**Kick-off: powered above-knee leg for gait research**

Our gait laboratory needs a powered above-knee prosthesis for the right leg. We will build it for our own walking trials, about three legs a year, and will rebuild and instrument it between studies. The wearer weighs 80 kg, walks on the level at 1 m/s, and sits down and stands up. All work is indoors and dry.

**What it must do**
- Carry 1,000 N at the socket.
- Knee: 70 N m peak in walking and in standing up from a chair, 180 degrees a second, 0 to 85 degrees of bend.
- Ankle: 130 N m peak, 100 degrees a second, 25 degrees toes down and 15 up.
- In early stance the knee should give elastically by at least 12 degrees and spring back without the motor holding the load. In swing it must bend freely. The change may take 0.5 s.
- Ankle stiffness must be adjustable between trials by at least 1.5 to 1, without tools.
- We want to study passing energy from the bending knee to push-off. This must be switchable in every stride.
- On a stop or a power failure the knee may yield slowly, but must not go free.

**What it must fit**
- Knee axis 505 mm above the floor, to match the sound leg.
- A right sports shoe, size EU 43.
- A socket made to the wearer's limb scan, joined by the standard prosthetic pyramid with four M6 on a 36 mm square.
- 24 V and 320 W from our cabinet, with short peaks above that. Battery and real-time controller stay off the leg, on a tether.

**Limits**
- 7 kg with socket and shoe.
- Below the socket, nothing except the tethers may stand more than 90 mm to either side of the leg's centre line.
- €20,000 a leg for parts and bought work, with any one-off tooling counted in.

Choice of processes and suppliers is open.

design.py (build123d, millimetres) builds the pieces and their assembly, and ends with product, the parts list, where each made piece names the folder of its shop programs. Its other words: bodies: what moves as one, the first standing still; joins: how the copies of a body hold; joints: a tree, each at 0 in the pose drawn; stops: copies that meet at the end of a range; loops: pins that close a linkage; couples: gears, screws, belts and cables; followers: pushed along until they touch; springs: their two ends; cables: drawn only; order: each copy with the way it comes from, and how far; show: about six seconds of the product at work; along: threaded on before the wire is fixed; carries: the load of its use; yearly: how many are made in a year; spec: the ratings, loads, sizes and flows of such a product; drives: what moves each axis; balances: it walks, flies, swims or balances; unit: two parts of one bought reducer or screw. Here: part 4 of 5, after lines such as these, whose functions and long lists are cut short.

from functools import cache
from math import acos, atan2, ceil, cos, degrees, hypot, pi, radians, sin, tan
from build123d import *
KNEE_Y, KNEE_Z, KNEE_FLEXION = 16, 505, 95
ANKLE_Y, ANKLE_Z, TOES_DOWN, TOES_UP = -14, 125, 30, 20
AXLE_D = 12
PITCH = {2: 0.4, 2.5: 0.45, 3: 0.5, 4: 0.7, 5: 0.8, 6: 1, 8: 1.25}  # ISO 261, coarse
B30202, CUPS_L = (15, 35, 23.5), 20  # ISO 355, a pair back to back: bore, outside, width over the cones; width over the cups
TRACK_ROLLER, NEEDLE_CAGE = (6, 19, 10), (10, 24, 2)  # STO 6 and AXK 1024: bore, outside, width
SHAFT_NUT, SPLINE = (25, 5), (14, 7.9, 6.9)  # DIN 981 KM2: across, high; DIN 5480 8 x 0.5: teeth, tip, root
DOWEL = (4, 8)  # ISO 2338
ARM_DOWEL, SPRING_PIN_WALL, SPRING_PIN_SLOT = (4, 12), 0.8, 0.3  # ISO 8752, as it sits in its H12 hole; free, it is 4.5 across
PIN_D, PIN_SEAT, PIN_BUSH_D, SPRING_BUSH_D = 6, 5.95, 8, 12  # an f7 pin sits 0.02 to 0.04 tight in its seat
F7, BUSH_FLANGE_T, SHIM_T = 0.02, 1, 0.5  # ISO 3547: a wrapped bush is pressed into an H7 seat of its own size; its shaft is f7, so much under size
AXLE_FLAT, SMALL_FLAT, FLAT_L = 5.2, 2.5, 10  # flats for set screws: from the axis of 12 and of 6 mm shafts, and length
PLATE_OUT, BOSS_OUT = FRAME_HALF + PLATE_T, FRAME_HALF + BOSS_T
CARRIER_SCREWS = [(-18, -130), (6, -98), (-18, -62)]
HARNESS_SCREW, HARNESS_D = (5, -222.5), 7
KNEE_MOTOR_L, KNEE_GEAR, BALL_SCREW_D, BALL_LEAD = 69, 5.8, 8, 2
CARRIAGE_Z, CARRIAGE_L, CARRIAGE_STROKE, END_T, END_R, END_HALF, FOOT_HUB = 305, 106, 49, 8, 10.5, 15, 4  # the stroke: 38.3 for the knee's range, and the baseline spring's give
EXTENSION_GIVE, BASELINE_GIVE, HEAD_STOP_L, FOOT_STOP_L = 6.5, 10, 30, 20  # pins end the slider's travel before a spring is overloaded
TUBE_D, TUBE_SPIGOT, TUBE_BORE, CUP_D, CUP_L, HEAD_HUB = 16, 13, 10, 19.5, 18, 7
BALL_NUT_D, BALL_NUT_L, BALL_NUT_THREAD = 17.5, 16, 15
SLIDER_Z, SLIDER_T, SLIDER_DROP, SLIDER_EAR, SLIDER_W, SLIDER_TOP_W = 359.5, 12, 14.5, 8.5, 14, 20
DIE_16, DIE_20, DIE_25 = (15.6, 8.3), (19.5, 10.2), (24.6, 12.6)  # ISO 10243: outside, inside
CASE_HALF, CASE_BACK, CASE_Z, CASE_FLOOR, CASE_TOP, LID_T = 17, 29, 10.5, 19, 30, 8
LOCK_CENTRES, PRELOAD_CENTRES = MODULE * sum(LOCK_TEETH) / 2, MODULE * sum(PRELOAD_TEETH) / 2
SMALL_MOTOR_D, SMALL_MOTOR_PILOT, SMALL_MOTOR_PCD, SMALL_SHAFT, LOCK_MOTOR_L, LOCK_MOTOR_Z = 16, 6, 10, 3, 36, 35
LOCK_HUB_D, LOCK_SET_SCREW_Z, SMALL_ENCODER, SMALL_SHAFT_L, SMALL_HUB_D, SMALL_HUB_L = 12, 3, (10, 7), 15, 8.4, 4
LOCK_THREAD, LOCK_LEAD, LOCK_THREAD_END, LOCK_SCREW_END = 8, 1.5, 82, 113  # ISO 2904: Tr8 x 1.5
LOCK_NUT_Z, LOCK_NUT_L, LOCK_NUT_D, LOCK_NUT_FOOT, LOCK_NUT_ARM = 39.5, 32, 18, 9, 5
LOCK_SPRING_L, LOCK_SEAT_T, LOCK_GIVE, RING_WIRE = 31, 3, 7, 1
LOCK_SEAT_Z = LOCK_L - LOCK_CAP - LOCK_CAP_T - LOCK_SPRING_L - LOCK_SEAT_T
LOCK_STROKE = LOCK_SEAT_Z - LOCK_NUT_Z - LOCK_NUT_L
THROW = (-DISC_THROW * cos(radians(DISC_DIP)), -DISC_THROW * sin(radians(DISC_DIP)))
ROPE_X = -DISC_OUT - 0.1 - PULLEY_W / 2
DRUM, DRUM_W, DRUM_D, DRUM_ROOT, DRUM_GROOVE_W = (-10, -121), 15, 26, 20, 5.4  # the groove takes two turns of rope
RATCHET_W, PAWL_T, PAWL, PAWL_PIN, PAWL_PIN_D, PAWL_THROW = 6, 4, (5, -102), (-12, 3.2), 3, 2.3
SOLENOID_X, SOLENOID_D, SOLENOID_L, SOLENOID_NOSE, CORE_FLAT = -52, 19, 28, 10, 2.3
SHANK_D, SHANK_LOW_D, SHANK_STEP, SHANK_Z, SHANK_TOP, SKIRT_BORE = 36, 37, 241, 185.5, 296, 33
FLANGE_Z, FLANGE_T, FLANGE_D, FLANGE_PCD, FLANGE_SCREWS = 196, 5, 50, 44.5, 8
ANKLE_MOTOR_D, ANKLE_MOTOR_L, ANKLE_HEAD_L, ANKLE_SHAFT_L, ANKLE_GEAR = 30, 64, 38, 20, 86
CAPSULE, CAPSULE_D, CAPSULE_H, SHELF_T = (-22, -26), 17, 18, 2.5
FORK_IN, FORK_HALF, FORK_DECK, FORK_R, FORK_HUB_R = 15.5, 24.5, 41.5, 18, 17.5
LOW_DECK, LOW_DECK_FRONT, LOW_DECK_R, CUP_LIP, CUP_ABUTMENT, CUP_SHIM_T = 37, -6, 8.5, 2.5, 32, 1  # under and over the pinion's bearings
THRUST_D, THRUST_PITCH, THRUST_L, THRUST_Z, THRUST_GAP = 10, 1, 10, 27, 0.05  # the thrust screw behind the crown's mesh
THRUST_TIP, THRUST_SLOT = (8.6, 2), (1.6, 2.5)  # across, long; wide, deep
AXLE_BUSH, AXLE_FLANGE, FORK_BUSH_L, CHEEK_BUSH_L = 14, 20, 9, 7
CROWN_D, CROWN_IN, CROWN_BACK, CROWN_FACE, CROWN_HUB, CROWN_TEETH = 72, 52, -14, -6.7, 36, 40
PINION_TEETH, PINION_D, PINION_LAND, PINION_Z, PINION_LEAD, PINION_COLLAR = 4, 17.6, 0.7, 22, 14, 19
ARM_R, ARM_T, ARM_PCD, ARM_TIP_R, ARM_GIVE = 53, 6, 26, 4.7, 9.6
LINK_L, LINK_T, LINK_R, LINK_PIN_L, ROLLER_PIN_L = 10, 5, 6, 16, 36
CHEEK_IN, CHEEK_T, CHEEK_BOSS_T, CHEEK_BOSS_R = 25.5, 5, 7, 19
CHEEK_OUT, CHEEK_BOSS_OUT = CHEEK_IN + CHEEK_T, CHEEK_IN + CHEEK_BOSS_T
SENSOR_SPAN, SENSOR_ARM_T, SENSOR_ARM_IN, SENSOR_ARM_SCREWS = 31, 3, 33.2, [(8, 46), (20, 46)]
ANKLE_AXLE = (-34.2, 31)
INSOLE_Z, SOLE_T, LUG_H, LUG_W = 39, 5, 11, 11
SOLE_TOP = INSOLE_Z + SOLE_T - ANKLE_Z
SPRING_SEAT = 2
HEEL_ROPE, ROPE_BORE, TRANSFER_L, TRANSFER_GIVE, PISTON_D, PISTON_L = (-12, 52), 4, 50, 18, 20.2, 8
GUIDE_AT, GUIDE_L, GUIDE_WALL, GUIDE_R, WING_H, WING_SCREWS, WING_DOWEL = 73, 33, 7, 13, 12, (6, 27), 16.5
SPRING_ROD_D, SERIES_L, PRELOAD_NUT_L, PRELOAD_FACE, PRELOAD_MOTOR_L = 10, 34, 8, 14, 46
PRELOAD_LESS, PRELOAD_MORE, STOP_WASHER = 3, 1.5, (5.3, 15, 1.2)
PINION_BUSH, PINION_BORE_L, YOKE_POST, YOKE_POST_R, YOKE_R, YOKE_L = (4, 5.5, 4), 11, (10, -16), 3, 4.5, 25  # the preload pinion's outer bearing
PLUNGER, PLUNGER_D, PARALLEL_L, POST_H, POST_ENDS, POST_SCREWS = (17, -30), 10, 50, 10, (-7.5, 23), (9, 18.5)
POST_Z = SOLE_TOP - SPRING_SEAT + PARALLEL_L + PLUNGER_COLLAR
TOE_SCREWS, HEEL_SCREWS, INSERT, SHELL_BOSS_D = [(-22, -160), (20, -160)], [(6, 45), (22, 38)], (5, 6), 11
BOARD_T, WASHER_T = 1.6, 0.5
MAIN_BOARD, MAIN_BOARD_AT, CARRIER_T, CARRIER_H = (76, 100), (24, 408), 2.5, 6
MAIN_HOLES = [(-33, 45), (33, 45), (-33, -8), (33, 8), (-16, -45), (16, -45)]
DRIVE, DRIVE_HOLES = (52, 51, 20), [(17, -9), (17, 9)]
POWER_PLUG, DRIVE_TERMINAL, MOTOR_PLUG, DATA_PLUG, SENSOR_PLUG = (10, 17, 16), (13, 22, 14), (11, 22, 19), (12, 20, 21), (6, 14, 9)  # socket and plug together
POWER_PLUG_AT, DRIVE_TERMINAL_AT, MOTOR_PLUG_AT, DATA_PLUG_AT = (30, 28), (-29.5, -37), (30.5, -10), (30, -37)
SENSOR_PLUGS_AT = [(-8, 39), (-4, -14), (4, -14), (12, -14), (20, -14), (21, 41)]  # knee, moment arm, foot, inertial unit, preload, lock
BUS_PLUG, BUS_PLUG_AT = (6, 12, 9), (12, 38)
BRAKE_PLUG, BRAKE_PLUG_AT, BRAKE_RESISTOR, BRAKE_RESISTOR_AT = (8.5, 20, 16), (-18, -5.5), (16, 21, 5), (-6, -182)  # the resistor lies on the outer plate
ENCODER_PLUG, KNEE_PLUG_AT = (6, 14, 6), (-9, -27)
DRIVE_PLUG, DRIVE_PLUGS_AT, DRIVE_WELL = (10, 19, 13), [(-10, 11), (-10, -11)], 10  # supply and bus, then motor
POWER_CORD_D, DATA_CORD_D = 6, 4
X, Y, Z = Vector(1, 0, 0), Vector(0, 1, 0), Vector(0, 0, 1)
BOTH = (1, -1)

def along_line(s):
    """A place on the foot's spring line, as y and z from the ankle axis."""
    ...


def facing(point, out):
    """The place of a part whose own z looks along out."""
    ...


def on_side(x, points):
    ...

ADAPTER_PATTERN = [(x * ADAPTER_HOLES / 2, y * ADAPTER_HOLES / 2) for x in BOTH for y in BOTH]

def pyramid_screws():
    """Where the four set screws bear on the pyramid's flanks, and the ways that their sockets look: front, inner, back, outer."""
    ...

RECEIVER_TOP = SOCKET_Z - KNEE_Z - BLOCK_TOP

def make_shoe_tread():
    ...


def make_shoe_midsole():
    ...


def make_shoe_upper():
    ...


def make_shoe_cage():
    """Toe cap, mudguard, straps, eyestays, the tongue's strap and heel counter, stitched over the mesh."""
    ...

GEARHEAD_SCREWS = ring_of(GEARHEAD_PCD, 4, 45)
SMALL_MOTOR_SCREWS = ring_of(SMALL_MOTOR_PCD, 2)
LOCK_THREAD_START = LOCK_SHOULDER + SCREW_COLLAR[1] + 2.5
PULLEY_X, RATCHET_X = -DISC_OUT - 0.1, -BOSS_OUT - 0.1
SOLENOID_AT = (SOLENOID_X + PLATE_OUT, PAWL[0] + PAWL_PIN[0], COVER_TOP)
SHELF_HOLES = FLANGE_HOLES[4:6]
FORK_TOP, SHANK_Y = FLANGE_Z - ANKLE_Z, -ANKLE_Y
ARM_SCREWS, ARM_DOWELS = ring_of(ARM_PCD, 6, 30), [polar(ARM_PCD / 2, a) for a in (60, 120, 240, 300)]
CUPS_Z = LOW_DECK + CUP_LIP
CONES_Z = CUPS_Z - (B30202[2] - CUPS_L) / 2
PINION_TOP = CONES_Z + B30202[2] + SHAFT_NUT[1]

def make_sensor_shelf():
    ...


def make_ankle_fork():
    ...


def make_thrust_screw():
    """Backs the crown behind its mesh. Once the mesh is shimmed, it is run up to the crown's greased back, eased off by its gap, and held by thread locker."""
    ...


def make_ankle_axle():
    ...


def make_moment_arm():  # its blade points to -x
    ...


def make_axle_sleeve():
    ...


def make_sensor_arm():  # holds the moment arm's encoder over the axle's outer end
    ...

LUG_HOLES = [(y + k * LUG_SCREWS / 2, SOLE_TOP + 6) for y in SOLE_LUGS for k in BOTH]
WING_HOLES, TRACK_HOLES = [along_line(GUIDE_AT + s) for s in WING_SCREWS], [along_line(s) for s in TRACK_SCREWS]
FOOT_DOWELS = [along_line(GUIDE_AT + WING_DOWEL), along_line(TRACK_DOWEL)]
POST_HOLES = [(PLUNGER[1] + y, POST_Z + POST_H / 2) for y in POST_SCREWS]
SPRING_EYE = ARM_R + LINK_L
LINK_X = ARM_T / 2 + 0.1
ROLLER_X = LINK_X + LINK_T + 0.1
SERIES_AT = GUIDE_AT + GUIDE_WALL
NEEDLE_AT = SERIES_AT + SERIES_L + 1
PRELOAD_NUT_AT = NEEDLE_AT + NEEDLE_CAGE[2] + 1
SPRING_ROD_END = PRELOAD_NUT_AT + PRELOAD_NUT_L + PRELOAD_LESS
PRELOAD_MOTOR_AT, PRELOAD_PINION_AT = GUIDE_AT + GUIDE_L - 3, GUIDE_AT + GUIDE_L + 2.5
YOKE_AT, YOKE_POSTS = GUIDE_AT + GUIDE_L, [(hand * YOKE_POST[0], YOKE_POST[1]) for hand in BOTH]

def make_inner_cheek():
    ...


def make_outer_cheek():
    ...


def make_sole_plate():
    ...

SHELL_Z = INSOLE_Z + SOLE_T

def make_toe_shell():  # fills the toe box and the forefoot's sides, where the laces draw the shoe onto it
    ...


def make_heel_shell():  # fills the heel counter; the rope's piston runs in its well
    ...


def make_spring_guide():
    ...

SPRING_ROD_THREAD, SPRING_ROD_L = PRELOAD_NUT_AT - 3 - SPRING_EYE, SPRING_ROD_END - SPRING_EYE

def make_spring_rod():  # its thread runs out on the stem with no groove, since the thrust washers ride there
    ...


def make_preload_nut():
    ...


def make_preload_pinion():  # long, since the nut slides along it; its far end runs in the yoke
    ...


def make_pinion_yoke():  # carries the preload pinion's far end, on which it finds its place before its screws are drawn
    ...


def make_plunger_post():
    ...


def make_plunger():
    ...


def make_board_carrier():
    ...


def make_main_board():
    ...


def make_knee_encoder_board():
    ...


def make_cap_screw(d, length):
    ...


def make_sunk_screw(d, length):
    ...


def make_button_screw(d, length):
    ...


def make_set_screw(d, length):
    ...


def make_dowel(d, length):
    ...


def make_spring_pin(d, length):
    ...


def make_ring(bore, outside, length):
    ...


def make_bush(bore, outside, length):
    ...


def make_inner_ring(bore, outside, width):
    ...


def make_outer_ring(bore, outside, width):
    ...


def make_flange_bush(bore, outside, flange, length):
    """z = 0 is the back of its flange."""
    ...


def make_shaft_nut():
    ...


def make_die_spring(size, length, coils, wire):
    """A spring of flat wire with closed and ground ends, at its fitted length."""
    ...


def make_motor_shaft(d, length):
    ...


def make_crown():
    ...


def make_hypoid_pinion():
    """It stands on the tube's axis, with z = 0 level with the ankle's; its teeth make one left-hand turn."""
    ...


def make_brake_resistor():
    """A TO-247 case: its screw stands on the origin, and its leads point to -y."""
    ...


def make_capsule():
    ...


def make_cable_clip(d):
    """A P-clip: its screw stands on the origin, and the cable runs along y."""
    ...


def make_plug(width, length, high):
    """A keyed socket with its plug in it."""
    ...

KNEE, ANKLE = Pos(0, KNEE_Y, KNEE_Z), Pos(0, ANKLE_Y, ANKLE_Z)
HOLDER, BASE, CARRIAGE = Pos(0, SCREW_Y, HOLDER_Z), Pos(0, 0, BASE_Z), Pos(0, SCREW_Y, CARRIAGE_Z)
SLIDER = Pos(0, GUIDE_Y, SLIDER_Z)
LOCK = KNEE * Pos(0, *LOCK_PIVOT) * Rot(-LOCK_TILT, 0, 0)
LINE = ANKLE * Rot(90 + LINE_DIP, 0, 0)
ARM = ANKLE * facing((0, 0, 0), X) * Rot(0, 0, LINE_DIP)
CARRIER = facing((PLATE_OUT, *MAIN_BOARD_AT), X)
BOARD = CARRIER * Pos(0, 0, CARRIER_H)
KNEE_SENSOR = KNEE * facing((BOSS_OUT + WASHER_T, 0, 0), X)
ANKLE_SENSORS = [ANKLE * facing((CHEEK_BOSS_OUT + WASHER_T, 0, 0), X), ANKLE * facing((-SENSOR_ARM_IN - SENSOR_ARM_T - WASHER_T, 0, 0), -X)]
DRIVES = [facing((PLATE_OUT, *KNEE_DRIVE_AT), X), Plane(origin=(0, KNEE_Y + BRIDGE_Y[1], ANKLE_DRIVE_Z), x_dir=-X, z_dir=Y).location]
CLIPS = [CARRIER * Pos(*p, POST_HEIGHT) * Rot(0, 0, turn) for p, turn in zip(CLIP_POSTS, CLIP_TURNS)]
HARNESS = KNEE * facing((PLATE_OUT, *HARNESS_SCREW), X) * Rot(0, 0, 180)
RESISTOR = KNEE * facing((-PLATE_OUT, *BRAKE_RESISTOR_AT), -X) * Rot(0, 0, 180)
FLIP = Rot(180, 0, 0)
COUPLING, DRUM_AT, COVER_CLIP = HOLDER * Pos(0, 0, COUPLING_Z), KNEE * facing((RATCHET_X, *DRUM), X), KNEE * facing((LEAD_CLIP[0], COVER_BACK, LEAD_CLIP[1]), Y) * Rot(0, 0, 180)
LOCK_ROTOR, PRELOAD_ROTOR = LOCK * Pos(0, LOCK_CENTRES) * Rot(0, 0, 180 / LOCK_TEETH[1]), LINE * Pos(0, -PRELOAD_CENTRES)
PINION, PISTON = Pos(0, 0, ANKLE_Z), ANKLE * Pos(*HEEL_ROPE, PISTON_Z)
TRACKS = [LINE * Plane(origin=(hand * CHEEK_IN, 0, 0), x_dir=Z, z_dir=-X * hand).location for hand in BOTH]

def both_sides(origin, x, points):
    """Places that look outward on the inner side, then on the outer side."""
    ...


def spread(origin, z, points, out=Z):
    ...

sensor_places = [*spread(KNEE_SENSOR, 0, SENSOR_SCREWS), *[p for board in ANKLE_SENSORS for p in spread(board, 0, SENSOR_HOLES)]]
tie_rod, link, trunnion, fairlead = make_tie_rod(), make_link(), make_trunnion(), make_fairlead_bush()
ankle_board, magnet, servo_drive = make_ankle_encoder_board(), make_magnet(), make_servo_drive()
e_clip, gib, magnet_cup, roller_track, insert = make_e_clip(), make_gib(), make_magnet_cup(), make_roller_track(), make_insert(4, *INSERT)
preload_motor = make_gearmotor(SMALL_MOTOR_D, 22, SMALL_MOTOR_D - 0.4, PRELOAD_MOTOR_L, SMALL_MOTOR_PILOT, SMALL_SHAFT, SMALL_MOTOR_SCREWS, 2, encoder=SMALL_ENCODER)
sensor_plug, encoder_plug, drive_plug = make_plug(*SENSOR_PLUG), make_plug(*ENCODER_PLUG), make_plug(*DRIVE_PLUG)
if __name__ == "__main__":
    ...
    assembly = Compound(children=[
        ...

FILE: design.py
        *[p * make_cap_screw(3, 14) for p in spread(Pos(), FLANGE_Z + FLANGE_T + SHELF_T, SHELF_HOLES)],  # Shelf screw
        Pos(0, 0, FLANGE_Z + FLANGE_T) * make_sensor_shelf(),  # Sensor shelf-1
        Pos(*CAPSULE, FLANGE_Z + FLANGE_T + SHELF_T) * make_capsule(),  # Inertial unit-1
        Pos(*CAPSULE, FLANGE_Z + FLANGE_T) * FLIP * make_button_screw(3, 6),  # Inertial unit screw-1
        PINION * make_hypoid_pinion(),  # Hypoid pinion-1
        PINION * Pos(0, 0, CONES_Z - SHIM_T) * make_ring(B30202[0] + 0.1, 21, SHIM_T),  # Pinion shim-1
        PINION * Pos(0, 0, CONES_Z) * make_ring(B30202[0], 26, B30202[2]),  # Pinion bearing inner-1
        PINION * Pos(0, 0, CUPS_Z) * make_ring(26.5, B30202[1], CUPS_L),  # Pinion bearing outer-1
        PINION * Pos(0, 0, PINION_TOP - SHAFT_NUT[1]) * make_shaft_nut(),  # Pinion nut-1
        PINION * Pos(0, 0, CUPS_Z + CUPS_L) * make_ring(CUP_ABUTMENT, SHANK_D - 0.2, CUP_SHIM_T),  # Cup shim-1
        ANKLE * make_ankle_fork(),  # Ankle fork-1
        *[ANKLE * facing((hand * FORK_IN, 0, 0), -X * hand) * make_flange_bush(AXLE_D, AXLE_BUSH, AXLE_FLANGE, FORK_BUSH_L) for hand in BOTH],  # Fork bush
        ANKLE * facing((CROWN_BACK - THRUST_GAP, SHANK_Y, THRUST_Z), -X) * make_thrust_screw(),  # Thrust screw-1
        ARM * Pos(0, 0, CROWN_BACK - SHIM_T) * make_ring(AXLE_D + 0.1, AXLE_FLANGE, SHIM_T),  # Crown shim-1
        ARM * make_ankle_axle(),  # Ankle axle-1
        ARM * Pos(0, 0, ANKLE_AXLE[1]) * magnet_cup,  # Magnet cup-1
        ARM * Pos(0, 0, ANKLE_AXLE[0]) * FLIP * magnet_cup,  # Magnet cup-2
        ARM * Pos(0, 0, ANKLE_AXLE[1]) * FLIP * magnet,  # Magnet-2
        ARM * Pos(0, 0, ANKLE_AXLE[0]) * magnet,  # Magnet-3
        ARM * make_crown(),  # Hypoid crown-1
        ARM * make_moment_arm(),  # Moment arm-1
        *[p * make_cap_screw(4, 14) for p in spread(ARM, ARM_T / 2, ARM_SCREWS)],  # Arm screw
        *[ARM * Pos(x, y, ARM_T / 2 - ARM_DOWEL[1]) * Rot(0, 0, degrees(atan2(y, x)) + 90) * make_spring_pin(*ARM_DOWEL) for x, y in ARM_DOWELS],  # Arm dowel
        ARM * facing((AXLE_FLAT + 12, 0, 0), X) * make_set_screw(4, 12),  # Arm set screw-1
        ARM * Pos(0, 0, ARM_T / 2) * make_axle_sleeve(),  # Axle sleeve-1
        *[ARM * Pos(-ARM_R, 0, z) * link for z in (LINK_X, -LINK_X - LINK_T)],  # Link
        *[ARM * Pos(-s, 0, z) * make_bush(PIN_D, PIN_BUSH_D, LINK_T) for z in (LINK_X, -LINK_X - LINK_T) for s in (ARM_R, SPRING_EYE)],  # Link bush
        ARM * Pos(-ARM_R, 0, -LINK_PIN_L / 2) * make_dowel(PIN_D - F7, LINK_PIN_L),  # Link pin-1
        ARM * Pos(-SPRING_EYE, 0, -ROLLER_PIN_L / 2) * make_dowel(PIN_D - F7, ROLLER_PIN_L),  # Roller pin-1
        *[p * make_inner_ring(*TRACK_ROLLER) for p in both_sides(ANKLE, ROLLER_X, [along_line(SPRING_EYE)])],  # Track roller inner
        *[p * make_outer_ring(*TRACK_ROLLER) for p in both_sides(ANKLE, ROLLER_X, [along_line(SPRING_EYE)])],  # Track roller outer
        ANKLE * Pos(-FORK_HALF, 0, 0) * make_sensor_arm(),  # Sensor arm-1
        *[ANKLE * facing(p, -X) * make_cap_screw(3, 18) for p in on_side(-SENSOR_ARM_IN - SENSOR_ARM_T, SENSOR_ARM_SCREWS)],  # Sensor arm screw

        ANKLE * Pos(CHEEK_IN, 0, 0) * make_inner_cheek(),  # Inner cheek-1
        ANKLE * Pos(-CHEEK_IN, 0, 0) * make_outer_cheek(),  # Outer cheek-1
        *[ANKLE * facing((hand * CHEEK_IN, 0, 0), -X * hand) * make_flange_bush(AXLE_D, AXLE_BUSH, AXLE_FLANGE, CHEEK_BUSH_L) for hand in BOTH],  # Cheek bush
        ANKLE * Pos(0, 0, SOLE_TOP) * make_sole_plate(),  # Sole plate-1
        *[p * make_sunk_screw(4, 12) for p in both_sides(ANKLE, CHEEK_OUT, LUG_HOLES)],  # Sole screw
        Pos() * make_toe_shell(),  # Toe shell-1
        Pos() * make_heel_shell(),  # Heel shell-1
        *[p * insert for p in spread(Pos(), SHELL_Z, TOE_SCREWS + HEEL_SCREWS, -Z)],  # Shell insert
        *[p * make_sunk_screw(4, 10) for p in spread(Pos(), INSOLE_Z, TOE_SCREWS + HEEL_SCREWS, -Z)],  # Shell screw
        LINE * Pos(0, 0, GUIDE_AT) * make_spring_guide(),  # Spring guide-1
        *[p * make_sunk_screw(5, 12) for p in both_sides(ANKLE, CHEEK_OUT, WING_HOLES)],  # Wing screw
        *[p * make_dowel(*DOWEL) for p in both_sides(ANKLE, CHEEK_IN - DOWEL[1] / 2, FOOT_DOWELS[:1])],  # Wing dowel
        *[p * roller_track for p in TRACKS],  # Roller track
        *[p * make_dowel(*DOWEL) for p in both_sides(ANKLE, CHEEK_IN - DOWEL[1] / 2, FOOT_DOWELS[1:])],  # Track dowel
        *[p * make_sunk_screw(4, 10) for p in both_sides(ANKLE, CHEEK_OUT, TRACK_HOLES)],  # Track screw
        LINE * Pos(0, 0, GUIDE_AT) * make_bush(SPRING_ROD_D, SPRING_BUSH_D, GUIDE_WALL),  # Spring rod bush-1
        LINE * Pos(0, 0, SPRING_EYE) * make_spring_rod(),  # Spring rod-1
        LINE * Pos(0, 0, SPRING_ROD_END) * make_ring(*STOP_WASHER),  # Stop washer-1
        LINE * Pos(0, 0, SPRING_ROD_END + STOP_WASHER[2]) * make_button_screw(5, 8),  # Stop screw-1
        LINE * Pos(0, 0, SERIES_AT) * make_die_spring(DIE_20, SERIES_L, 6, 3.2),  # Series spring-1
        *[LINE * Pos(0, 0, s - 1) * make_ring(NEEDLE_CAGE[0] + 0.1, NEEDLE_CAGE[1], 1) for s in (NEEDLE_AT, PRELOAD_NUT_AT)],  # Thrust washer
        LINE * Pos(0, 0, NEEDLE_AT) * make_ring(NEEDLE_CAGE[0] + 0.1, NEEDLE_CAGE[1] - 0.2, NEEDLE_CAGE[2]),  # Needle cage-1
        LINE * Pos(0, 0, PRELOAD_NUT_AT) * make_preload_nut(),  # Preload nut-1
        PRELOAD_ROTOR * Pos(0, 0, PRELOAD_PINION_AT) * make_preload_pinion(),  # Preload pinion-1
        LINE * Pos(0, 0, YOKE_AT) * make_pinion_yoke(),  # Pinion yoke-1
        LINE * Pos(0, -PRELOAD_CENTRES, YOKE_AT + YOKE_L - PINION_BUSH[2]) * make_bush(*PINION_BUSH),  # Yoke bush-1
        *[p * make_cap_screw(3, 30) for p in spread(LINE, YOKE_AT + YOKE_L, YOKE_POSTS)],  # Yoke screw
        LINE * Pos(0, -PRELOAD_CENTRES, PRELOAD_MOTOR_AT) * FLIP * preload_motor,  # Preload motor-1
        PRELOAD_ROTOR * Pos(0, 0, PRELOAD_MOTOR_AT) * FLIP * make_motor_shaft(SMALL_SHAFT, SMALL_SHAFT_L),  # Preload motor shaft-1
        *[p * make_cap_screw(2, 6) for p in spread(LINE * Pos(0, -PRELOAD_CENTRES, 0), GUIDE_AT + GUIDE_L, SMALL_MOTOR_SCREWS)],  # Preload motor screw
        ANKLE * Pos(*PLUNGER, POST_Z) * make_plunger_post(),  # Plunger post-1
        *[ANKLE * facing(p, X) * make_sunk_screw(4, 12) for p in on_side(CHEEK_OUT, POST_HOLES)],  # Post screw
        ANKLE * Pos(*PLUNGER, POST_Z) * make_plunger(),  # Plunger-1
        ANKLE * Pos(*PLUNGER, SOLE_TOP - SPRING_SEAT) * make_die_spring(DIE_16, PARALLEL_L, 10, 3),  # Parallel spring-1

        CARRIER * make_board_carrier(),  # Board carrier-1
        *[KNEE * facing(p, X) * make_button_screw(3, 6) for p in on_side(PLATE_OUT + CARRIER_T, CARRIER_SCREWS)],  # Carrier screw
        BOARD * make_main_board(),  # Main board-1
        *[p * Pos(0, 0, BOARD_T) * make_button_screw(3, 6) for p in [*spread(BOARD, 0, MAIN_HOLES), *CLIPS]],  # Board screw
        CLIPS[0] * make_cable_clip(POWER_CORD_D),  # Power cord clip-1
        CLIPS[1] * make_cable_clip(DATA_CORD_D),  # Data cord clip-1
        HARNESS * make_cable_clip(HARNESS_D),  # Harness clip-1
        HARNESS * Pos(0, 0, BOARD_T) * make_button_screw(3, 5),  # Harness screw-1
        BOARD * Pos(*POWER_PLUG_AT, BOARD_T) * make_plug(*POWER_PLUG),  # Power plug-1
        BOARD * Pos(*DRIVE_TERMINAL_AT, BOARD_T) * make_plug(*DRIVE_TERMINAL),  # Drive terminal-1
        BOARD * Pos(*MOTOR_PLUG_AT, BOARD_T) * make_plug(*MOTOR_PLUG),  # Motor plug-1
        BOARD * Pos(*DATA_PLUG_AT, BOARD_T) * make_plug(*DATA_PLUG),  # Data plug-1
        BOARD * Pos(*BUS_PLUG_AT, BOARD_T) * make_plug(*BUS_PLUG),  # Bus plug-1
        BOARD * Pos(*BRAKE_PLUG_AT, BOARD_T) * Rot(0, 0, 90) * make_plug(*BRAKE_PLUG),  # Brake plug-1
        RESISTOR * make_brake_resistor(),  # Brake resistor-1
        RESISTOR * Pos(0, 0, BRAKE_RESISTOR[2]) * make_button_screw(3, 8),  # Resistor screw-1
        *[BOARD * Pos(*p, BOARD_T) * sensor_plug for p in SENSOR_PLUGS_AT],  # Sensor plug
        KNEE_SENSOR * make_knee_encoder_board(),  # Knee encoder board-1
        *[p * ankle_board for p in ANKLE_SENSORS],  # Ankle encoder board
        *[p * encoder_plug for p in (KNEE_SENSOR * Pos(*KNEE_PLUG_AT, BOARD_T), *[b * Pos(0, 0, BOARD_T) for b in ANKLE_SENSORS])],  # Encoder plug
        *[p * Pos(0, 0, -WASHER_T) * make_ring(2.7, 6, WASHER_T) for p in sensor_places],  # Encoder washer
        *[p * Pos(0, 0, BOARD_T) * make_cap_screw(2.5, 5) for p in sensor_places],  # Encoder screw
        *[p * servo_drive for p in DRIVES],  # Servo drive
        *[q * make_cap_screw(3, 8) for p in DRIVES for q in spread(p, 4.5, DRIVE_HOLES)],  # Drive screw
        *[q * drive_plug for p in DRIVES for q in spread(p, DRIVE[2] - DRIVE_WELL, DRIVE_PLUGS_AT)],  # Drive plug

        Pos() * make_shoe_upper(),  # Shoe upper-1
        Pos() * make_shoe_cage(),  # Shoe cage-1
        Pos() * make_shoe_midsole(),  # Shoe midsole-1
        Pos() * make_shoe_tread(),  # Shoe tread-1
    ])


# ---------------------------------------------------------------- the product
def many(name, *numbers):
    """Copies of a piece: many("Pin", 3) are Pin-1 to Pin-3, many("Pin", 3, 4) are Pin-3 and Pin-4."""
    return [f"{name}-{k}" for k in range(numbers[0] if len(numbers) > 1 else 1, numbers[-1] + 1)]


def ones(*names):
    return [f"{name}-1" for name in names]


def spot(origin, x=0, y=0, z=0):
    return [round(v, 3) for v in (origin * Pos(x, y, z)).position]


def way(origin, x=0, y=0, z=1):
    return [round(b - a, 5) for a, b in zip(origin.position, (origin * Pos(x, y, z)).position)]


def put(copies, source=None, travel=30, **more):
    return {"put": [copies] if isinstance(copies, str) else copies, **({"from": list(source), "travel": travel} if source else {}), **more}


def group(name, *steps):
    return {"group": name, "steps": list(steps)}


def rings(name, k):
    return [f"{name} inner-{k}", f"{name} outer-{k}"]


def thread(d, start, end, male=False, pitch=None):
    return {"male": male, "d": d, "pitch": pitch or PITCH[d], "from": list(start), "to": list(end)}


def made(name, material, finish, **more):
    return {name: {"folder": name.lower().replace(" ", "_"), "material": material, "finish": finish, **more}}


def bought(names, what, **more):
    return {name: {"bought": what, **more} for name in ([names] if isinstance(names, str) else names)}


def gearmotor(name, what, grams, screws, d):
    return {**bought(name, what, finish="black paint", material="steel", grams=grams, threads=[thread(d, (x, y, 0), (x, y, 2 * d)) for x, y in screws]),
            **bought(name + " shaft", what, finish="steel", material="steel")}


def die_spring(name, what, colour, grams):
    return bought(name, "die spring ISO 10243 " + what, finish=colour + " paint", material="spring steel", grams=grams)


ALU, BRIGHT, STEEL, STAINLESS, BRONZE, TOOL = "aluminium 7075-T6", "aluminium", "alloy steel 42CrMo4", "stainless steel 303", "phosphor bronze", "tool steel O1"
SHOE, BALL_SCREW, HYPOID_SET = "sports shoe, right, size EU 43", "ball screw 8 x 2 with threaded nut, 4.5 kN static, ends machined", "hypoid reducer gear set 10:1, lapped pair"
SOLENOID = "tubular push solenoid 24 V 5 W with a 3 N return spring and a non-turning core"
PLAIN_BUSH = dict(material="sintered bronze", finish="bronze")  # wrapped bushes to ISO 3547: PTFE in sintered bronze on a steel back
HARD_PIN, PLAIN_STEEL = dict(material="bearing steel 100Cr6", finish="steel"), dict(material="steel", finish="steel")
UP, DOWN, INNER, OUTER, BACK, FRONT = (0, 0, 1), (0, 0, -1), (1, 0, 0), (-1, 0, 0), (0, 1, 0), (0, -1, 0)
STRUT_UP, STRUT_DOWN, TOEWARD, HEELWARD = way(LOCK), way(LOCK, z=-1), way(LINE), way(LINE, z=-1)

PIECES = {
    **made("Socket", "PA12", "white plastic"), **made("Transfer cover", "PA12", "#b4b8c2 plastic"),
    **made("Toe shell", "PA12", "#b4b8c2 plastic"), **made("Heel shell", "PA12", "#b4b8c2 plastic"),
    **made("Carriage guard", "PA12", "#b4b8c2 plastic"),
    **made("Board carrier", ALU, "black anodised aluminium"),
    **{k: v for name in ("Knee block", "Inner plate", "Outer plate", "Bridge", "Knee base", "Motor holder", "Carriage tube", "Carriage foot", "Slider",
                         "Tie rod", "Lock housing", "Lock lid", "Lock rod", "Shank tube")
       for k, v in made(name, ALU, BRIGHT).items()},
    **made("Ankle fork", ALU, BRIGHT, threads=[thread(THRUST_D, (-FORK_HALF, SHANK_Y, THRUST_Z), (-FORK_IN, SHANK_Y, THRUST_Z), pitch=THRUST_PITCH)]),
    **{k: v for name in ("Axle sleeve", "Sensor arm", "Inner cheek", "Outer cheek", "Sole plate", "Spring guide", "Plunger post",
                         "Magnet cup", "Backing plate", "Heel bar", "Rope piston", "Rope guide", "Pinion yoke")
       for k, v in made(name, ALU, BRIGHT).items()},
    **made("Carriage head", ALU, BRIGHT, threads=[thread(BALL_NUT_THREAD, (0, 0, -HEAD_HUB), (0, 0, END_T - HEAD_HUB - 0.5), pitch=1)]),
    **made("Bearing cap", "stainless steel 304", "stainless steel"), **made("Sensor shelf", "aluminium 5052-H32", BRIGHT),
    **{k: v for name in ("Coupling", "Lock pivot", "Spring seat", "Fairlead bush") for k, v in made(name, STAINLESS, "stainless steel").items()},
    **made("Crank pin", "hardened shaft steel", "steel"), **made("Guide rod", "hardened shaft steel", "steel"),
    **made("Lock screw", STEEL, "blackened steel", threads=[thread(LOCK_THREAD, (0, 0, LOCK_THREAD_START), (0, 0, LOCK_THREAD_END), True, LOCK_LEAD)]),
    **made("Lock nut", BRONZE, "bronze", threads=[thread(LOCK_THREAD, (0, 0, 0), (0, 0, LOCK_NUT_FOOT), pitch=LOCK_LEAD)]),
    **made("Spring rod", STEEL, "blackened steel", threads=[thread(SPRING_ROD_D, (0, 0, SPRING_ROD_THREAD), (0, 0, SPRING_ROD_L), True, 1)]),
    **made("Preload nut", BRONZE, "bronze", threads=[thread(SPRING_ROD_D, (0, 0, 0), (0, 0, PRELOAD_NUT_L), pitch=1)]),
    **made("Lock gear", BRONZE, "bronze"), **made("Plunger", BRONZE, "bronze"), **made("Lock pinion", STAINLESS, "stainless steel"),
    **made("Preload pinion", STAINLESS, "stainless steel"),
    **made("Moment arm", STEEL, "blackened steel"), **made("Link", STEEL, "blackened steel"), **made("Ratchet wheel", TOOL, "blackened steel"),
    **{k: v for name in ("Knee axle", "Trunnion", "Drum post", "Ratchet drum") for k, v in made(name, STEEL, "blackened steel").items()},
    **made("Pawl", TOOL, "blackened steel"),
    **made("Ankle axle", STEEL, "blackened steel"), **made("Roller track", STEEL, "blackened steel"),
    **made("Transfer pulley", BRONZE, "bronze"), **made("Gib", BRONZE, "bronze"), **made("Guide sleeve", BRONZE, "bronze"),
    **made("Thrust screw", BRONZE, "bronze", threads=[thread(THRUST_D, (0, 0, THRUST_TIP[1]), (0, 0, THRUST_L), True, THRUST_PITCH)]),
    **made("Main board", "FR4", "#1f4a34 paint"), **made("Knee encoder board", "FR4", "#16301f paint"), **made("Ankle encoder board", "FR4", "black paint"),

    **bought("Brim band", "rubber band for a thigh socket", material="rubber CR", finish="black rubber", grams=35),
    **bought("End pad", "silicone foam distal end pad, 70 mm", material="foam", finish="#d8c8b8 rubber", grams=25),
    **bought("Socket valve", "suction socket valve, 24 mm seat", material="ABS", finish="#b9b4b8 plastic", grams=15),
    **bought("Pyramid", "prosthetic four-hole pyramid adapter", material="titanium grade 2", finish="steel", grams=70),
    **bought("Pyramid receiver", "prosthetic four-hole pyramid receiver", material="titanium grade 2", finish="steel", grams=78,
             threads=[*[thread(6, (x, y, RECEIVER_TOP), (x, y, RECEIVER_TOP - 6)) for x, y in ADAPTER_PATTERN],
                      *[thread(8, tip + out * 4, tip + out * 12) for tip, out in pyramid_screws()]]),
    # One shoe, in its four materials
    **bought("Shoe upper", SHOE, material="fabric", finish="#8e1c34 fabric", grams=70), **bought("Shoe cage", SHOE, material="leather", finish="#26242c leather", grams=60),
    **bought("Shoe midsole", SHOE, material="foam", finish="#77787f plastic", grams=120), **bought("Shoe tread", SHOE, material="rubber", finish="black rubber", grams=130),
    **gearmotor("Knee motor", f"four-pole brushless motor 24 V 100 W, 16000 rpm, with planetary gearhead {KNEE_GEAR}:1, Hall sensors and encoder", 330, GEARHEAD_SCREWS, 3),
    **gearmotor("Ankle motor", f"brushless motor 24 V 200 W with Hall sensors and high-torque planetary gearhead {ANKLE_GEAR}:1, 12 N m, 20 N m peak, splined shaft",
                490, GEARHEAD_SCREWS, 3),
    **gearmotor("Lock motor", "DC motor 16 mm 24 V 8 W with encoder", 43, SMALL_MOTOR_SCREWS, 2),
    **gearmotor("Preload motor", "DC motor 16 mm 24 V 3 W with planetary gearhead 370:1 and encoder", 57, SMALL_MOTOR_SCREWS, 2),
    **bought("Ball screw", BALL_SCREW, material="steel", finish="steel", grams=70, threads=[thread(6, (0, 0, 0.5), (0, 0, -8), True)]),
    **bought("Ball nut", BALL_SCREW, material="steel", finish="steel", grams=28, threads=[thread(BALL_NUT_THREAD, (0, 0, 0), (0, 0, END_T - 0.5), True, 1)]),
    **bought("Hypoid crown", HYPOID_SET, material="steel", finish="blackened steel", grams=185,
             threads=[thread(4, (x, y, -ARM_T / 2), (x, y, -ARM_T / 2 - 10)) for x, y in ARM_SCREWS]),
    **bought("Hypoid pinion", HYPOID_SET, material="steel", finish="blackened steel", grams=52,
             threads=[thread(B30202[0], (0, 0, PINION_TOP - SHAFT_NUT[1] - 1), (0, 0, PINION_TOP), True, 1)]),
    **bought("Pinion nut", "self-locking shaft nut KM2, M15 x 1", material="steel", finish="steel", threads=[thread(B30202[0], (0, 0, 0), (0, 0, SHAFT_NUT[1]), pitch=1)]),
    **bought("Solenoid", SOLENOID, material="steel", finish="black paint", grams=45, threads=[thread(SOLENOID_NOSE, (0, 0, 0), (0, 0, -7.5), True, 0.75)]),
    **bought("Solenoid core", SOLENOID, material="steel", finish="steel", grams=7),
    **bought("Servo drive", "servo drive for brushless motors, 24 V 10 A, 20 A peak, CAN", material="aluminium", finish="#565a6e paint", grams=85),
    **bought("Inertial unit", "inertial sensor capsule 3.3 V, SPI, with lead", material="aluminium", finish=BRIGHT, grams=10, threads=[thread(3, (0, 0, 0), (0, 0, 6))]),
    **die_spring("Extension spring", "20 x 32, 224 N/mm", "#b0a840", 34), **die_spring("Baseline spring", "16 x 51, 26.4 N/mm", "#3c4696", 24),
    **die_spring("Stance spring", "25 x 32, 297 N/mm", "red", 55), **die_spring("Series spring", "20 x 38, 129 N/mm", "red", 36),
    **die_spring("Parallel spring", "16 x 51, 53 N/mm", "#c8c060", 35), **die_spring("Transfer spring", "20 x 51, 55.8 N/mm", "#3c4696", 42),
    # Wound up by 3/4 turn as drawn; over the whole range of knee and ankle by 0.4 to 1.5 turns, which gives 0.03 to 0.13 N m
    **bought("Return spring", "torsion spring 1 x 24, 10 open coils, 13.6 long, axial legs", material="spring steel", finish="steel", grams=5),
    **bought("Tolerance ring", "tolerance ring 18 x 19.5 x 6 for torque limiting, slips at 11 to 14 N m", material="stainless spring steel 301", finish="steel", flexible=True),
    **bought("Inner knee bush", "flanged PTFE-lined plain bush 12 x 14 x 9", **PLAIN_BUSH), **bought("Outer knee bush", "flanged PTFE-lined plain bush 16 x 18 x 9", **PLAIN_BUSH),
    **bought("Axle key", "parallel key DIN 6885 A 4 x 4 x 28", **PLAIN_STEEL), **bought("Yoke bush", "PTFE-lined plain bush 4 x 5.5 x 4", **PLAIN_BUSH),
    **bought(["Thrust bearing inner", "Thrust bearing outer", "Lock bearing inner", "Lock bearing outer"], "angular contact ball bearing 726 A, 6 x 19 x 6",
             material="steel", finish="steel"),
    **bought(["Pinion bearing inner", "Pinion bearing outer"], "tapered roller bearings 30202, matched pair back to back, 15 x 35 x 23.5", material="steel", finish="steel", grams=55),
    **bought(["Track roller inner", "Track roller outer"], "track roller bearing STO 6, with its inner ring and its thick outer ring, 6 x 19 x 10", material="steel", finish="steel"),
    **bought("Bush", "PTFE-lined plain bush 10 x 12 x 15", **PLAIN_BUSH), **bought("Rod bush", "PTFE-lined plain bush 6 x 8 x 4", **PLAIN_BUSH),
    **bought("Lock rod bush", "PTFE-lined plain bush 6 x 8 x 10", **PLAIN_BUSH),
    **bought("Spring rod bush", "PTFE-lined plain bush 10 x 12 x 7", **PLAIN_BUSH), **bought("Pivot bush", "flanged PTFE-lined plain bush 10 x 12 x 9", **PLAIN_BUSH),
    **bought("Slider bush", "PTFE-lined plain bush 8 x 10 x 15", **PLAIN_BUSH), **bought("Pulley bush", "PTFE-lined plain bush 10 x 12 x 6", **PLAIN_BUSH),
    **bought("Link bush", "PTFE-lined plain bush 6 x 8 x 5", **PLAIN_BUSH),
    **bought("Fork bush", "flanged PTFE-lined plain bush 12 x 14 x 9", **PLAIN_BUSH), **bought("Cheek bush", "flanged PTFE-lined plain bush 12 x 14 x 7", **PLAIN_BUSH),
    **bought("Thrust washer", "hardened thrust washer AS 1024, 10 x 24 x 1", **HARD_PIN), **bought("Needle cage", "needle thrust cage AXK 1024, 10 x 24 x 2", **HARD_PIN),
    # The shims are chosen at assembly: they set the pinion's mounting distance, the nip on its cups and the crown's backlash
    **bought("Pinion shim", "shim ring 15 x 21 x 0.5", **PLAIN_STEEL), **bought("Cup shim", "shim ring 32 x 35.8 x 1", **PLAIN_STEEL),
    **bought("Crown shim", "shim ring 12 x 20 x 0.5", **PLAIN_STEEL), **bought("Stop washer", "large washer ISO 7093, 5.3 x 15 x 1.2", **PLAIN_STEEL),
    **bought("Stop pad", "FOOT 10x3"), **bought(["Flexion pad", "Carriage pad"], "FOOT 8x3"), **bought("Shell insert", "INSERT M4x6"), **bought("Cover insert", "INSERT M3x4"),
    **bought("Lock buffer", "rubber washer 13 x 18 x 1.5", material="rubber NBR", finish="black rubber"),
    **bought("Lock pin", "hardened dowel pin 6 x 30, ground to f7", **HARD_PIN), **bought("Link pin", "hardened dowel pin 6 x 16, ground to f7", **HARD_PIN),
    **bought("Roller pin", "hardened dowel pin 6 x 36, ground to f7", **HARD_PIN),
    # Arm and crown are screwed together on a mandrel, and the pins driven in, slots in line with the load. They give by what the two hole patterns differ, and so all
    # four bear without play: 2.7 kN each at 140 N m with no help from the screws, of the 5.6 kN at which they shear
    **bought("Arm dowel", "slotted spring pin ISO 8752 4 x 12, heavy duty", material="spring steel", finish="steel"),
    **bought("Snap ring", "round wire snap ring DIN 7993 A12", material="spring steel", finish="steel", flexible=True), **bought(["Crank clip", "Trunnion clip"], "DIN6799 5"),
    **bought("Magnet", "diametrically magnetised NdFeB disc magnet 6 x 2.5, N35H, for angle encoders", material="NdFeB", finish="chrome", grams=0.5),
    **bought("End washer", "large washer 4.3 x 14 x 1", **PLAIN_STEEL),
    **bought("Brake resistor", "thick-film power resistor 6.8 ohm 100 W, TO-247", material="PBT-GF30", finish="black plastic", grams=6),
    **bought("Brake plug", "JST VH socket and plug, 5 poles, 10 A", material="PA6", finish="#30343a plastic", grams=4),
    **bought("Power plug", "XT60 socket and plug, 30 A", material="PA6", finish="#7a4438 plastic", grams=7),
    **bought("Drive terminal", "pluggable terminal block, 4 poles, 5.08 mm, 16 A", material="PA6", finish="#d2683c plastic", grams=8),
    **bought("Motor plug", "latching socket and plug, 6 poles, 2.5 mm, 3 A", material="PA6", finish="#701c2c plastic", grams=4),
    **bought("Data plug", "latching socket and plug, 5 poles, 2.5 mm, 3 A", material="PA6", finish="#343c7c plastic", grams=5),
    **bought("Sensor plug", "JST PH socket and plug, 6 poles", material="PA6", finish="#b8bcc0 plastic", grams=1),
    **bought("Bus plug", "JST PH socket and plug, 5 poles", material="PA6", finish="#b8bcc0 plastic", grams=1),
    **bought("Encoder plug", "JST GH socket and plug, 6 poles", material="PA6", finish="#30343a plastic", grams=1),
    **bought("Power cord clip", "P-clip for 6 mm cable", material="PA6", finish="black plastic"),
    **bought("Data cord clip", "P-clip for 4 mm cable", material="PA6", finish="black plastic"),
    **bought("Harness clip", "P-clip for 7 mm cable", material="PA6", finish="black plastic"),
    **bought("Lead clip", "P-clip for 3 mm cable", material="PA6", finish="black plastic"),
    **bought("Drive plug", "keyed plug of the servo drive, 20 A", material="PA6", finish="black plastic", grams=4),

    # Every screw in metal is set with removable thread locker; the socket's screws are bedded in silicone, so that it holds its suction
    **{k: v for names, what in (
        ("Socket screw", "ISO10642 M6x18"), ("Pyramid screw", "ISO10642 M6x14"), (["Guide screw", "Wing screw"], "ISO10642 M5x12"),
        (["Sole screw", "Post screw"], "ISO10642 M4x12"), (["Track screw", "Heel screw", "Shell screw"], "ISO10642 M4x10"),
        ("Bridge screw", "ISO10642 M3x10"), ("Ankle motor screw", "ISO10642 M3x8"), ("Pinch screw", "ISO4762 M5x18"), ("Base screw", "ISO4762 M4x10"),
        ("Arm screw", "ISO4762 M4x14"), ("Rope guide screw", "ISO4762 M4x16"), ("Yoke screw", "ISO4762 M3x30"), (["Pulley screw", "Drum screw"], "ISO7380 M4x8"),
        (["Knee motor screw", "Drive screw"], "ISO4762 M3x8"), (["Holder screw", "Cap screw"], "ISO4762 M3x10"), ("Flange screw", "ISO4762 M3x12"), ("Shelf screw", "ISO4762 M3x14"),
        ("Lid screw", "ISO4762 M3x10"), ("Sensor arm screw", "ISO4762 M3x18"), ("Encoder screw", "ISO4762 M2.5x5"), ("Lock motor screw", "ISO4762 M2x5"),
        ("Preload motor screw", "ISO4762 M2x6"), (["Cover screw", "Carrier screw", "Board screw", "Inertial unit screw", "Guard screw"], "ISO7380 M3x6"),
        (["Harness screw", "Lead clip screw"], "ISO7380 M3x5"), ("Resistor screw", "ISO7380 M3x8"), ("Pivot screw", "ISO7380 M5x10"), ("Stop screw", "ISO7380 M5x8"),
        ("Alignment screw", "ISO4026 M8x12"), ("Axle set screw", "ISO4026 M5x10"), ("Coupling screw", "ISO4026 M4x4"), ("Gear set screw", "ISO4026 M3x3"),
        ("Arm set screw", "ISO4026 M4x12"), ("Pinion set screw", "ISO4026 M2.5x3"),
        (["Frame dowel", "Wing dowel", "Track dowel"], "ISO2338 4x8"), ("Nut guide", "ISO2338 4x50"), ("Head stop pin", "ISO2338 4x30"), ("Foot stop pin", "ISO2338 4x20"),
        ("Pawl pin", "ISO2338 3x24"), ("Drive pin", "ISO2338 2x12"), ("Thrust nut", "ISO7040 M6"), ("Solenoid nut", "ISO4035 M10x0.75"), ("Encoder washer", "NYLON M2.5"),
    ) for k, v in bought(names, what).items()},
}

SHOE_PARTS = ones("Shoe upper", "Shoe cage", "Shoe midsole", "Shoe tread")
BODIES = {
    "foot": [*ones("Sole plate", "Inner cheek", "Outer cheek", "Spring guide", "Spring rod bush", "Preload motor", "Plunger post", "Series spring",
                   "Parallel spring", "Heel bar", "Transfer spring", "Toe shell", "Heel shell", "Ankle encoder board", "Pinion yoke", "Yoke bush"), *SHOE_PARTS,
             *[c for name, n in (("Sole screw", 8), ("Wing screw", 4), ("Wing dowel", 2), ("Post screw", 2), ("Preload motor screw", 2), ("Cheek bush", 2),
                                 ("Yoke screw", 2), ("Roller track", 2), ("Track dowel", 2), ("Track screw", 4), ("Heel screw", 4), ("Shell insert", 4),
                                 ("Shell screw", 4)) for c in many(name, n)],
             "Fairlead bush-2", "Encoder plug-2", *many("Encoder washer", 3, 4), *many("Encoder screw", 3, 4)],
    "moment arm": [*ones("Moment arm", "Hypoid crown", "Ankle axle", "Axle sleeve", "Arm set screw", "Crown shim", "Link pin"), *many("Arm screw", 6), *many("Magnet", 2, 3),
                   *many("Arm dowel", 4), *many("Magnet cup", 2)],
    "link": [*many("Link", 2), *many("Link bush", 4)],
    "spring rod": [*ones("Spring rod", "Roller pin", "Stop washer", "Stop screw"), *many("Track roller inner", 2)],
    "inner roller": ["Track roller outer-1"],
    "outer roller": ["Track roller outer-2"],
    "rope piston": ones("Rope piston"),
    "preload nut": [*ones("Preload nut", "Needle cage"), *many("Thrust washer", 2)],
    "preload rotor": [*ones("Preload pinion", "Preload motor shaft"), "Pinion set screw-2"],
    "plunger": ones("Plunger"),
    "shank": [*ones("Ankle fork", "Thrust screw", "Shank tube", "Ankle motor", "Pinion bearing outer", "Sensor shelf", "Inertial unit", "Inertial unit screw", "Sensor arm",
                    "Knee base", "Inner plate", "Outer plate",
                    "Bridge", "Motor holder", "Stop pad", "Knee motor", "Bearing cap", "Lock pivot", "Drum post", "Drum screw", "Return spring",
                    "Inner knee bush", "Outer knee bush", "Rope guide", "Fairlead bush", "Cover insert", "Lead clip", "Lead clip screw",
                    "Transfer cover", "Solenoid", "Solenoid nut", "Carriage guard",
                    "Board carrier", "Main board", "Power plug", "Drive terminal", "Motor plug", "Data plug", "Bus plug", "Knee encoder board", "Encoder plug",
                    "Power cord clip", "Data cord clip",
                    "Harness clip", "Harness screw", "Cup shim", "Brake plug", "Brake resistor", "Resistor screw"),
              *[c for name, n in (("Fork bush", 2), ("Flexion pad", 2), ("Ankle motor screw", 4), ("Flange screw", 6), ("Shelf screw", 2), ("Sensor arm screw", 2),
                                  ("Pinch screw", 2), ("Frame dowel", 4),
                                  ("Base screw", 6), ("Rope guide screw", 2), ("Holder screw", 6), ("Bridge screw", 4), ("Carriage pad", 2), ("Knee motor screw", 4),
                                  ("Thrust bearing outer", 2), ("Cap screw", 2),
                                  ("Pivot screw", 2), ("Guard screw", 4), ("Cover screw", 3), ("Carrier screw", 3), ("Board screw", 8), ("Sensor plug", 6), ("Encoder washer", 2),
                                  ("Encoder screw", 2), ("Servo drive", 2), ("Drive screw", 4), ("Drive plug", 4)) for c in many(name, n)],
              "Trunnion-3", "Trunnion clip-3", "End washer-2", "Ankle encoder board-2", "Encoder plug-3", *many("Encoder washer", 5, 6), *many("Encoder screw", 5, 6)],
    "ankle rotor": ones("Hypoid pinion", "Ankle motor shaft", "Pinion bearing inner", "Pinion shim", "Pinion nut"),
    "thigh": [*ones("Knee block", "Knee axle", "Magnet", "Crank pin", "Lock pin", "Pyramid", "Pyramid receiver", "Socket", "Brim band", "Socket valve", "Pulley screw",
                    "Backing plate", "End pad", "Axle key", "End washer"),
              "Magnet cup-3", *many("Axle set screw", 2), *many("Crank clip", 2), *many("Pyramid screw", 4), *many("Alignment screw", 4),
              *many("Socket screw", 4)],
    "knee rotor": [*ones("Ball screw", "Coupling", "Knee motor shaft", "Thrust nut", "Coupling screw", "Drive pin"), *many("Thrust bearing inner", 2)],
    "carriage": [*ones("Carriage tube", "Carriage head", "Carriage foot", "Ball nut", "Guide rod", "Extension spring", "Baseline spring"), *many("Guide screw", 2),
                 *many("Gib", 4), *many("Head stop pin", 2), *many("Foot stop pin", 2)],
    "slider": ["Slider-1", "Slider bush-1", *many("Trunnion", 2), *many("Trunnion clip", 2)],
    "tie rods": [*many("Tie rod", 2), *many("Rod bush", 4)],
    "lock case": [*ones("Lock housing", "Lock lid", "Nut guide", "Lock motor", "Lock buffer"), *many("Pivot bush", 2), *many("Lid screw", 4), *many("Lock bearing outer", 2),
                  *many("Lock motor screw", 2)],
    "lock screw": [*ones("Lock screw", "Lock gear", "Gear set screw", "Guide sleeve"), *many("Lock bearing inner", 2)],
    "lock rotor": ones("Lock pinion", "Lock motor shaft", "Pinion set screw"),
    "lock nut": ones("Lock nut"),
    "lock rod": ones("Lock rod", "Lock rod bush", "Snap ring"),
    "spring seat": ones("Spring seat", "Stance spring"),
    "pulley": ones("Transfer pulley", "Pulley bush"),
    "drum": ones("Ratchet drum", "Bush", "Tolerance ring"),
    "ratchet": ones("Ratchet wheel"),
    "pawl": ones("Pawl", "Pawl pin"),
    "solenoid core": ones("Solenoid core"),
}

JOINS = [
    *[[a, b, "press"] for a, b in (
        ("Slider bush-1", "Slider-1"), ("Bush-1", "Ratchet drum-1"), ("Pulley bush-1", "Transfer pulley-1"),
        ("Lock rod bush-1", "Lock rod-1"), ("Spring rod bush-1", "Spring guide-1"),
        ("Lock pin-1", "Knee block-1"), ("Nut guide-1", "Lock lid-1"), ("Pawl pin-1", "Pawl-1"), ("Guide sleeve-1", "Lock screw-1"), ("Drive pin-1", "Ball screw-1"),
        ("Link pin-1", "Moment arm-1"), ("Roller pin-1", "Spring rod-1"), *[(dowel, "Moment arm-1") for dowel in many("Arm dowel", 4)],
        *[(pin, f"Carriage {end.lower()}-1") for end in ("Head", "Foot") for pin in many(f"{end} stop pin", 2)],
        *zip(many("Rod bush", 4), ("Tie rod-1", "Tie rod-1", "Tie rod-2", "Tie rod-2")), *[(bush, "Lock housing-1") for bush in many("Pivot bush", 2)],
        *zip(many("Link bush", 4), ("Link-1", "Link-1", "Link-2", "Link-2")), *zip(many("Frame dowel", 4), ones("Knee base", "Motor holder") * 2),
        *[(dowel, "Spring guide-1") for dowel in many("Wing dowel", 2)], *zip(many("Trunnion", 3), ones("Slider", "Slider", "Outer plate")),
        ("Drum post-1", "Outer plate-1"), ("Tolerance ring-1", "Ratchet drum-1"), ("Yoke bush-1", "Pinion yoke-1"), ("Cover insert-1", "Transfer cover-1"),
        *zip(many("Fairlead bush", 2), ones("Rope guide", "Heel bar")),
        ("Inner knee bush-1", "Inner plate-1"), ("Outer knee bush-1", "Outer plate-1"), *zip(many("Cheek bush", 2), ones("Inner cheek", "Outer cheek")),
        *zip(many("Track dowel", 2), many("Roller track", 2)), *zip(many("Gib", 4), ones("Carriage head", "Carriage foot") * 2),
        *zip(many("Shell insert", 4), ("Toe shell-1", "Toe shell-1", "Heel shell-1", "Heel shell-1")),
        *[(bush, "Ankle fork-1") for bush in many("Fork bush", 2)], *zip(many("Lock bearing outer", 2), ones("Lock housing", "Lock lid")),
        *zip(many("Drive plug", 4), ("Servo drive-1", "Servo drive-1", "Servo drive-2", "Servo drive-2")))],  # the drives' plugs latch, and come out by hand
    *[[a, b, "glue"] for a, b in (*zip(many("Magnet", 3), ("Magnet cup-3", *many("Magnet cup", 2))), *zip(many("Magnet cup", 3), ones("Ankle axle", "Ankle axle", "Knee axle")),
                                  ("Stop pad-1", "Motor holder-1"), ("Brim band-1", "Socket-1"), ("Socket valve-1", "Socket-1"),
                                  ("Carriage tube-1", "Ball nut-1"), ("Backing plate-1", "Socket-1"), ("Lock buffer-1", "Lock lid-1"), ("Thrust screw-1", "Ankle fork-1"),
                                  *[(pad, "Motor holder-1") for pad in (*many("Flexion pad", 2), *many("Carriage pad", 2))])],
    *[[plug, "Main board-1", "solder"] for plug in (*ones("Power plug", "Drive terminal", "Motor plug", "Data plug", "Bus plug", "Brake plug"), *many("Sensor plug", 6))],
    *[[plug, board, "solder"] for plug, board in zip(many("Encoder plug", 3), ("Knee encoder board-1", *many("Ankle encoder board", 2)))],
    ["Knee base-1", "Shank tube-1", "clamp"], ["End pad-1", "Backing plate-1", "rests"],
]


def hinge(name, on, moves, at, axis=INNER, **more):
    return {"name": name, "type": "hinge", "on": on, "moves": moves, "at": at, "axis": list(axis), **more}


def slide(name, on, moves, at, axis, **more):
    return {**hinge(name, on, moves, at, axis, **more), "type": "slide"}


JOINTS = [
    hinge("ankle spring", "foot", "moment arm", spot(ANKLE), range=[-ARM_GIVE, ARM_GIVE]),
    hinge("ankle", "moment arm", "shank", spot(ANKLE), range=[-TOES_DOWN, TOES_UP]),
    hinge("knee", "shank", "thigh", spot(KNEE), OUTER, range=[0, KNEE_FLEXION], after={"knee spring": 0}),
    hinge("ankle rotor", "shank", "ankle rotor", [0, 0, SHANK_Z], UP),
    hinge("link", "moment arm", "link", spot(LINE, z=ARM_R)),
    slide("spring rod", "foot", "spring rod", spot(LINE, z=GUIDE_AT + GUIDE_WALL / 2), HEELWARD),
    *[hinge(name, "spring rod", name, spot(LINE, hand * (ROLLER_X + TRACK_ROLLER[2] / 2), 0, SPRING_EYE)) for name, hand in (("inner roller", 1), ("outer roller", -1))],
    slide("transfer spring", "foot", "rope piston", spot(PISTON), UP, range=[0, TRANSFER_GIVE]),
    {**hinge("preload", "spring rod", "preload nut", spot(LINE, z=PRELOAD_NUT_AT), HEELWARD, range=[-360 * PRELOAD_LESS, 360 * PRELOAD_MORE]), "type": "screw", "pitch": 1},
    hinge("preload rotor", "foot", "preload rotor", spot(LINE, 0, -PRELOAD_CENTRES, PRELOAD_MOTOR_AT), HEELWARD),
    slide("plunger", "foot", "plunger", spot(ANKLE, *PLUNGER, POST_Z + POST_H / 2), DOWN, range=[0, 11]),
    slide("carriage", "shank", "carriage", spot(CARRIAGE, z=CARRIAGE_L / 2), UP),
    hinge("knee rotor", "shank", "knee rotor", spot(HOLDER), UP),
    slide("knee spring", "carriage", "slider", spot(SLIDER, z=SLIDER_T / 2), UP, range=[-BASELINE_GIVE, EXTENSION_GIVE], after={"knee": 0}),
    hinge("tie rods", "slider", "tie rods", spot(SLIDER, z=-SLIDER_DROP)),
    hinge("lock strut", "shank", "lock case", spot(LOCK)),
    slide("lock rod", "lock case", "lock rod", spot(LOCK, z=LOCK_SEAT_Z), STRUT_DOWN),
    slide("stance lock", "lock case", "lock nut", spot(LOCK, z=LOCK_NUT_Z), STRUT_UP, range=[0, LOCK_STROKE]),
    hinge("lock screw", "lock case", "lock screw", spot(LOCK, z=CASE_TOP), STRUT_UP),
    hinge("lock rotor", "lock case", "lock rotor", spot(LOCK, 0, LOCK_CENTRES, LOCK_MOTOR_Z), STRUT_UP),
    slide("stance spring", "lock rod", "spring seat", spot(LOCK, z=LOCK_SEAT_Z), STRUT_UP, range=[0, LOCK_GIVE]),
    hinge("pulley", "thigh", "pulley", spot(KNEE, ROPE_X, *THROW)),
    hinge("drum", "shank", "drum", spot(KNEE, ROPE_X, *DRUM), OUTER),
    hinge("rope clutch", "drum", "ratchet", spot(DRUM_AT, z=-RATCHET_W / 2), OUTER, holds_by=ones("Tolerance ring", "Ratchet wheel")),
    hinge("pawl", "shank", "pawl", spot(KNEE, RATCHET_X - 2, *PAWL)),
    slide("transfer lock", "shank", "solenoid core", spot(KNEE, SOLENOID_X, *SOLENOID_AT[1:]), DOWN, range=[0, PAWL_THROW]),
]


def cheek_group(name, k, inward, outward, *more):
    track = group(f"track {k}", put(f"Roller track-{k}"), put(f"Track dowel-{k}", outward))
    return group(name, put(f"{name}-1"), put(f"Cheek bush-{k}", inward), track, put(f"@track {k}", inward),
                 put(many("Track screw", 2 * k - 1, 2 * k), outward), *more)


def link_steps(k, out):
    return [group(f"link {k}", put(f"Link-{k}"), put(many("Link bush", 2 * k - 1, 2 * k), out)), put(f"@link {k}", out), put(rings("Track roller", k), out)]


def tie_rod_steps(k, out):
    return [group(f"tie rod {k}", put(f"Tie rod-{k}"), put(many("Rod bush", 2 * k - 1, 2 * k), out)), put(f"@tie rod {k}", out), put(f"Trunnion clip-{k}", FRONT, 8)]


def encoder_steps(board, k, out):
    washers, screws = many("Encoder washer", 2 * k - 1, 2 * k), many("Encoder screw", 2 * k - 1, 2 * k)
    return [group(f"encoder {k}", put(board), put(f"Encoder plug-{k}", out)), put(washers, out), put(f"@encoder {k}", out), put(screws, out)]


ORDER = [
    put("Ankle fork-1"), put("Fork bush-1", path=[[-12, 0, 0], [0, 0, -30]]), put("Fork bush-2", path=[[12, 0, 0], [0, 0, -30]]),
    group("crank", put("Hypoid crown-1"), put("Moment arm-1", INNER), put(many("Arm screw", 6), INNER), put(many("Arm dowel", 4), INNER), put("Link pin-1", INNER),
          put("Axle sleeve-1", INNER)),
    put("Crown shim-1", DOWN), put("@crank", DOWN, 80),
    group("ankle axle", put("Ankle axle-1"), put("Magnet cup-1", INNER), put("Magnet cup-2", OUTER), put("Magnet-2", INNER), put("Magnet-3", OUTER)),
    put("@ankle axle", INNER, 70), put("Arm set screw-1", HEELWARD),
    group("pinion", put("Hypoid pinion-1"), put("Pinion shim-1", UP, 35), put(rings("Pinion bearing", 1), UP, 35), put("Pinion nut-1", UP)),
    put("@pinion", UP, 56, lead=-PINION_LEAD, at=spot(PINION)), put("Cup shim-1", UP), put("Thrust screw-1", OUTER),
    group("spring unit", put("Spring guide-1"), put("Spring rod bush-1", HEELWARD), put(ones("Preload motor", "Preload motor shaft"), HEELWARD, 60),
          put(many("Preload motor screw", 2), TOEWARD), put("Preload pinion-1", TOEWARD), put("Pinion set screw-2", OUTER),
          group("spring rod", put("Spring rod-1"), put("Roller pin-1", INNER, 40)), put("@spring rod", HEELWARD, 70), put("Series spring-1", TOEWARD, 60),
          *[put(copy, TOEWARD) for copy in ("Thrust washer-1", "Needle cage-1", "Thrust washer-2", "Preload nut-1", "Stop washer-1", "Stop screw-1")],
          group("yoke", put("Pinion yoke-1"), put("Yoke bush-1", HEELWARD)), put("@yoke", TOEWARD), put(many("Yoke screw", 2), TOEWARD, 35),
          put("Wing dowel-1", INNER), put("Wing dowel-2", OUTER), *link_steps(2, OUTER)),
    cheek_group("Outer cheek", 2, INNER, OUTER, put("@spring unit", INNER, 40), put(many("Wing screw", 3, 4), OUTER)),
    put("@Outer cheek", OUTER, 80), *link_steps(1, INNER),
    cheek_group("Inner cheek", 1, OUTER, INNER, put("Plunger post-1", OUTER), put(many("Post screw", 2), INNER), put("Plunger-1", DOWN)),
    put("@Inner cheek", INNER), put(many("Wing screw", 2), INNER), put("Parallel spring-1", DOWN), put("Sole plate-1", DOWN),
    put(many("Sole screw", 4), INNER), put(many("Sole screw", 5, 8), OUTER),
    group("toe shell", put("Toe shell-1"), put(many("Shell insert", 2), DOWN)), put("@toe shell", FRONT, 90),
    group("heel shell", put("Heel shell-1"), put(many("Shell insert", 3, 4), DOWN), put("Rope piston-1", UP, 50), put("Transfer spring-1", UP, 50)),
    put("@heel shell", BACK, 40), put(many("Shell screw", 4), DOWN),
    group("heel bar", put("Heel bar-1"), put("Fairlead bush-2", UP)), put("@heel bar", BACK), put(many("Heel screw", 2), INNER), put(many("Heel screw", 3, 4), OUTER),
    put("Sensor arm-1", OUTER), put(many("Sensor arm screw", 2), OUTER), *encoder_steps("Ankle encoder board-1", 2, INNER), *encoder_steps("Ankle encoder board-2", 3, OUTER),
    group("shank tube", put("Shank tube-1"), put(ones("Ankle motor", "Ankle motor shaft"), UP, 140), put(many("Ankle motor screw", 4), DOWN)),
    put("@shank tube", UP, 40), put(many("Flange screw", 6), UP),
    group("shelf", put("Sensor shelf-1"), put("Inertial unit-1", UP), put("Inertial unit screw-1", DOWN)), put("@shelf", (-0.707, -0.707, 0)), put(many("Shelf screw", 2), UP),
    group("knee",
          put("Knee base-1"), put(rings("Thrust bearing", 2), DOWN), put(rings("Thrust bearing", 1), DOWN), put("Bearing cap-1", DOWN), put(many("Cap screw", 2), DOWN),
          put("Frame dowel-1", INNER), put("Frame dowel-3", OUTER),
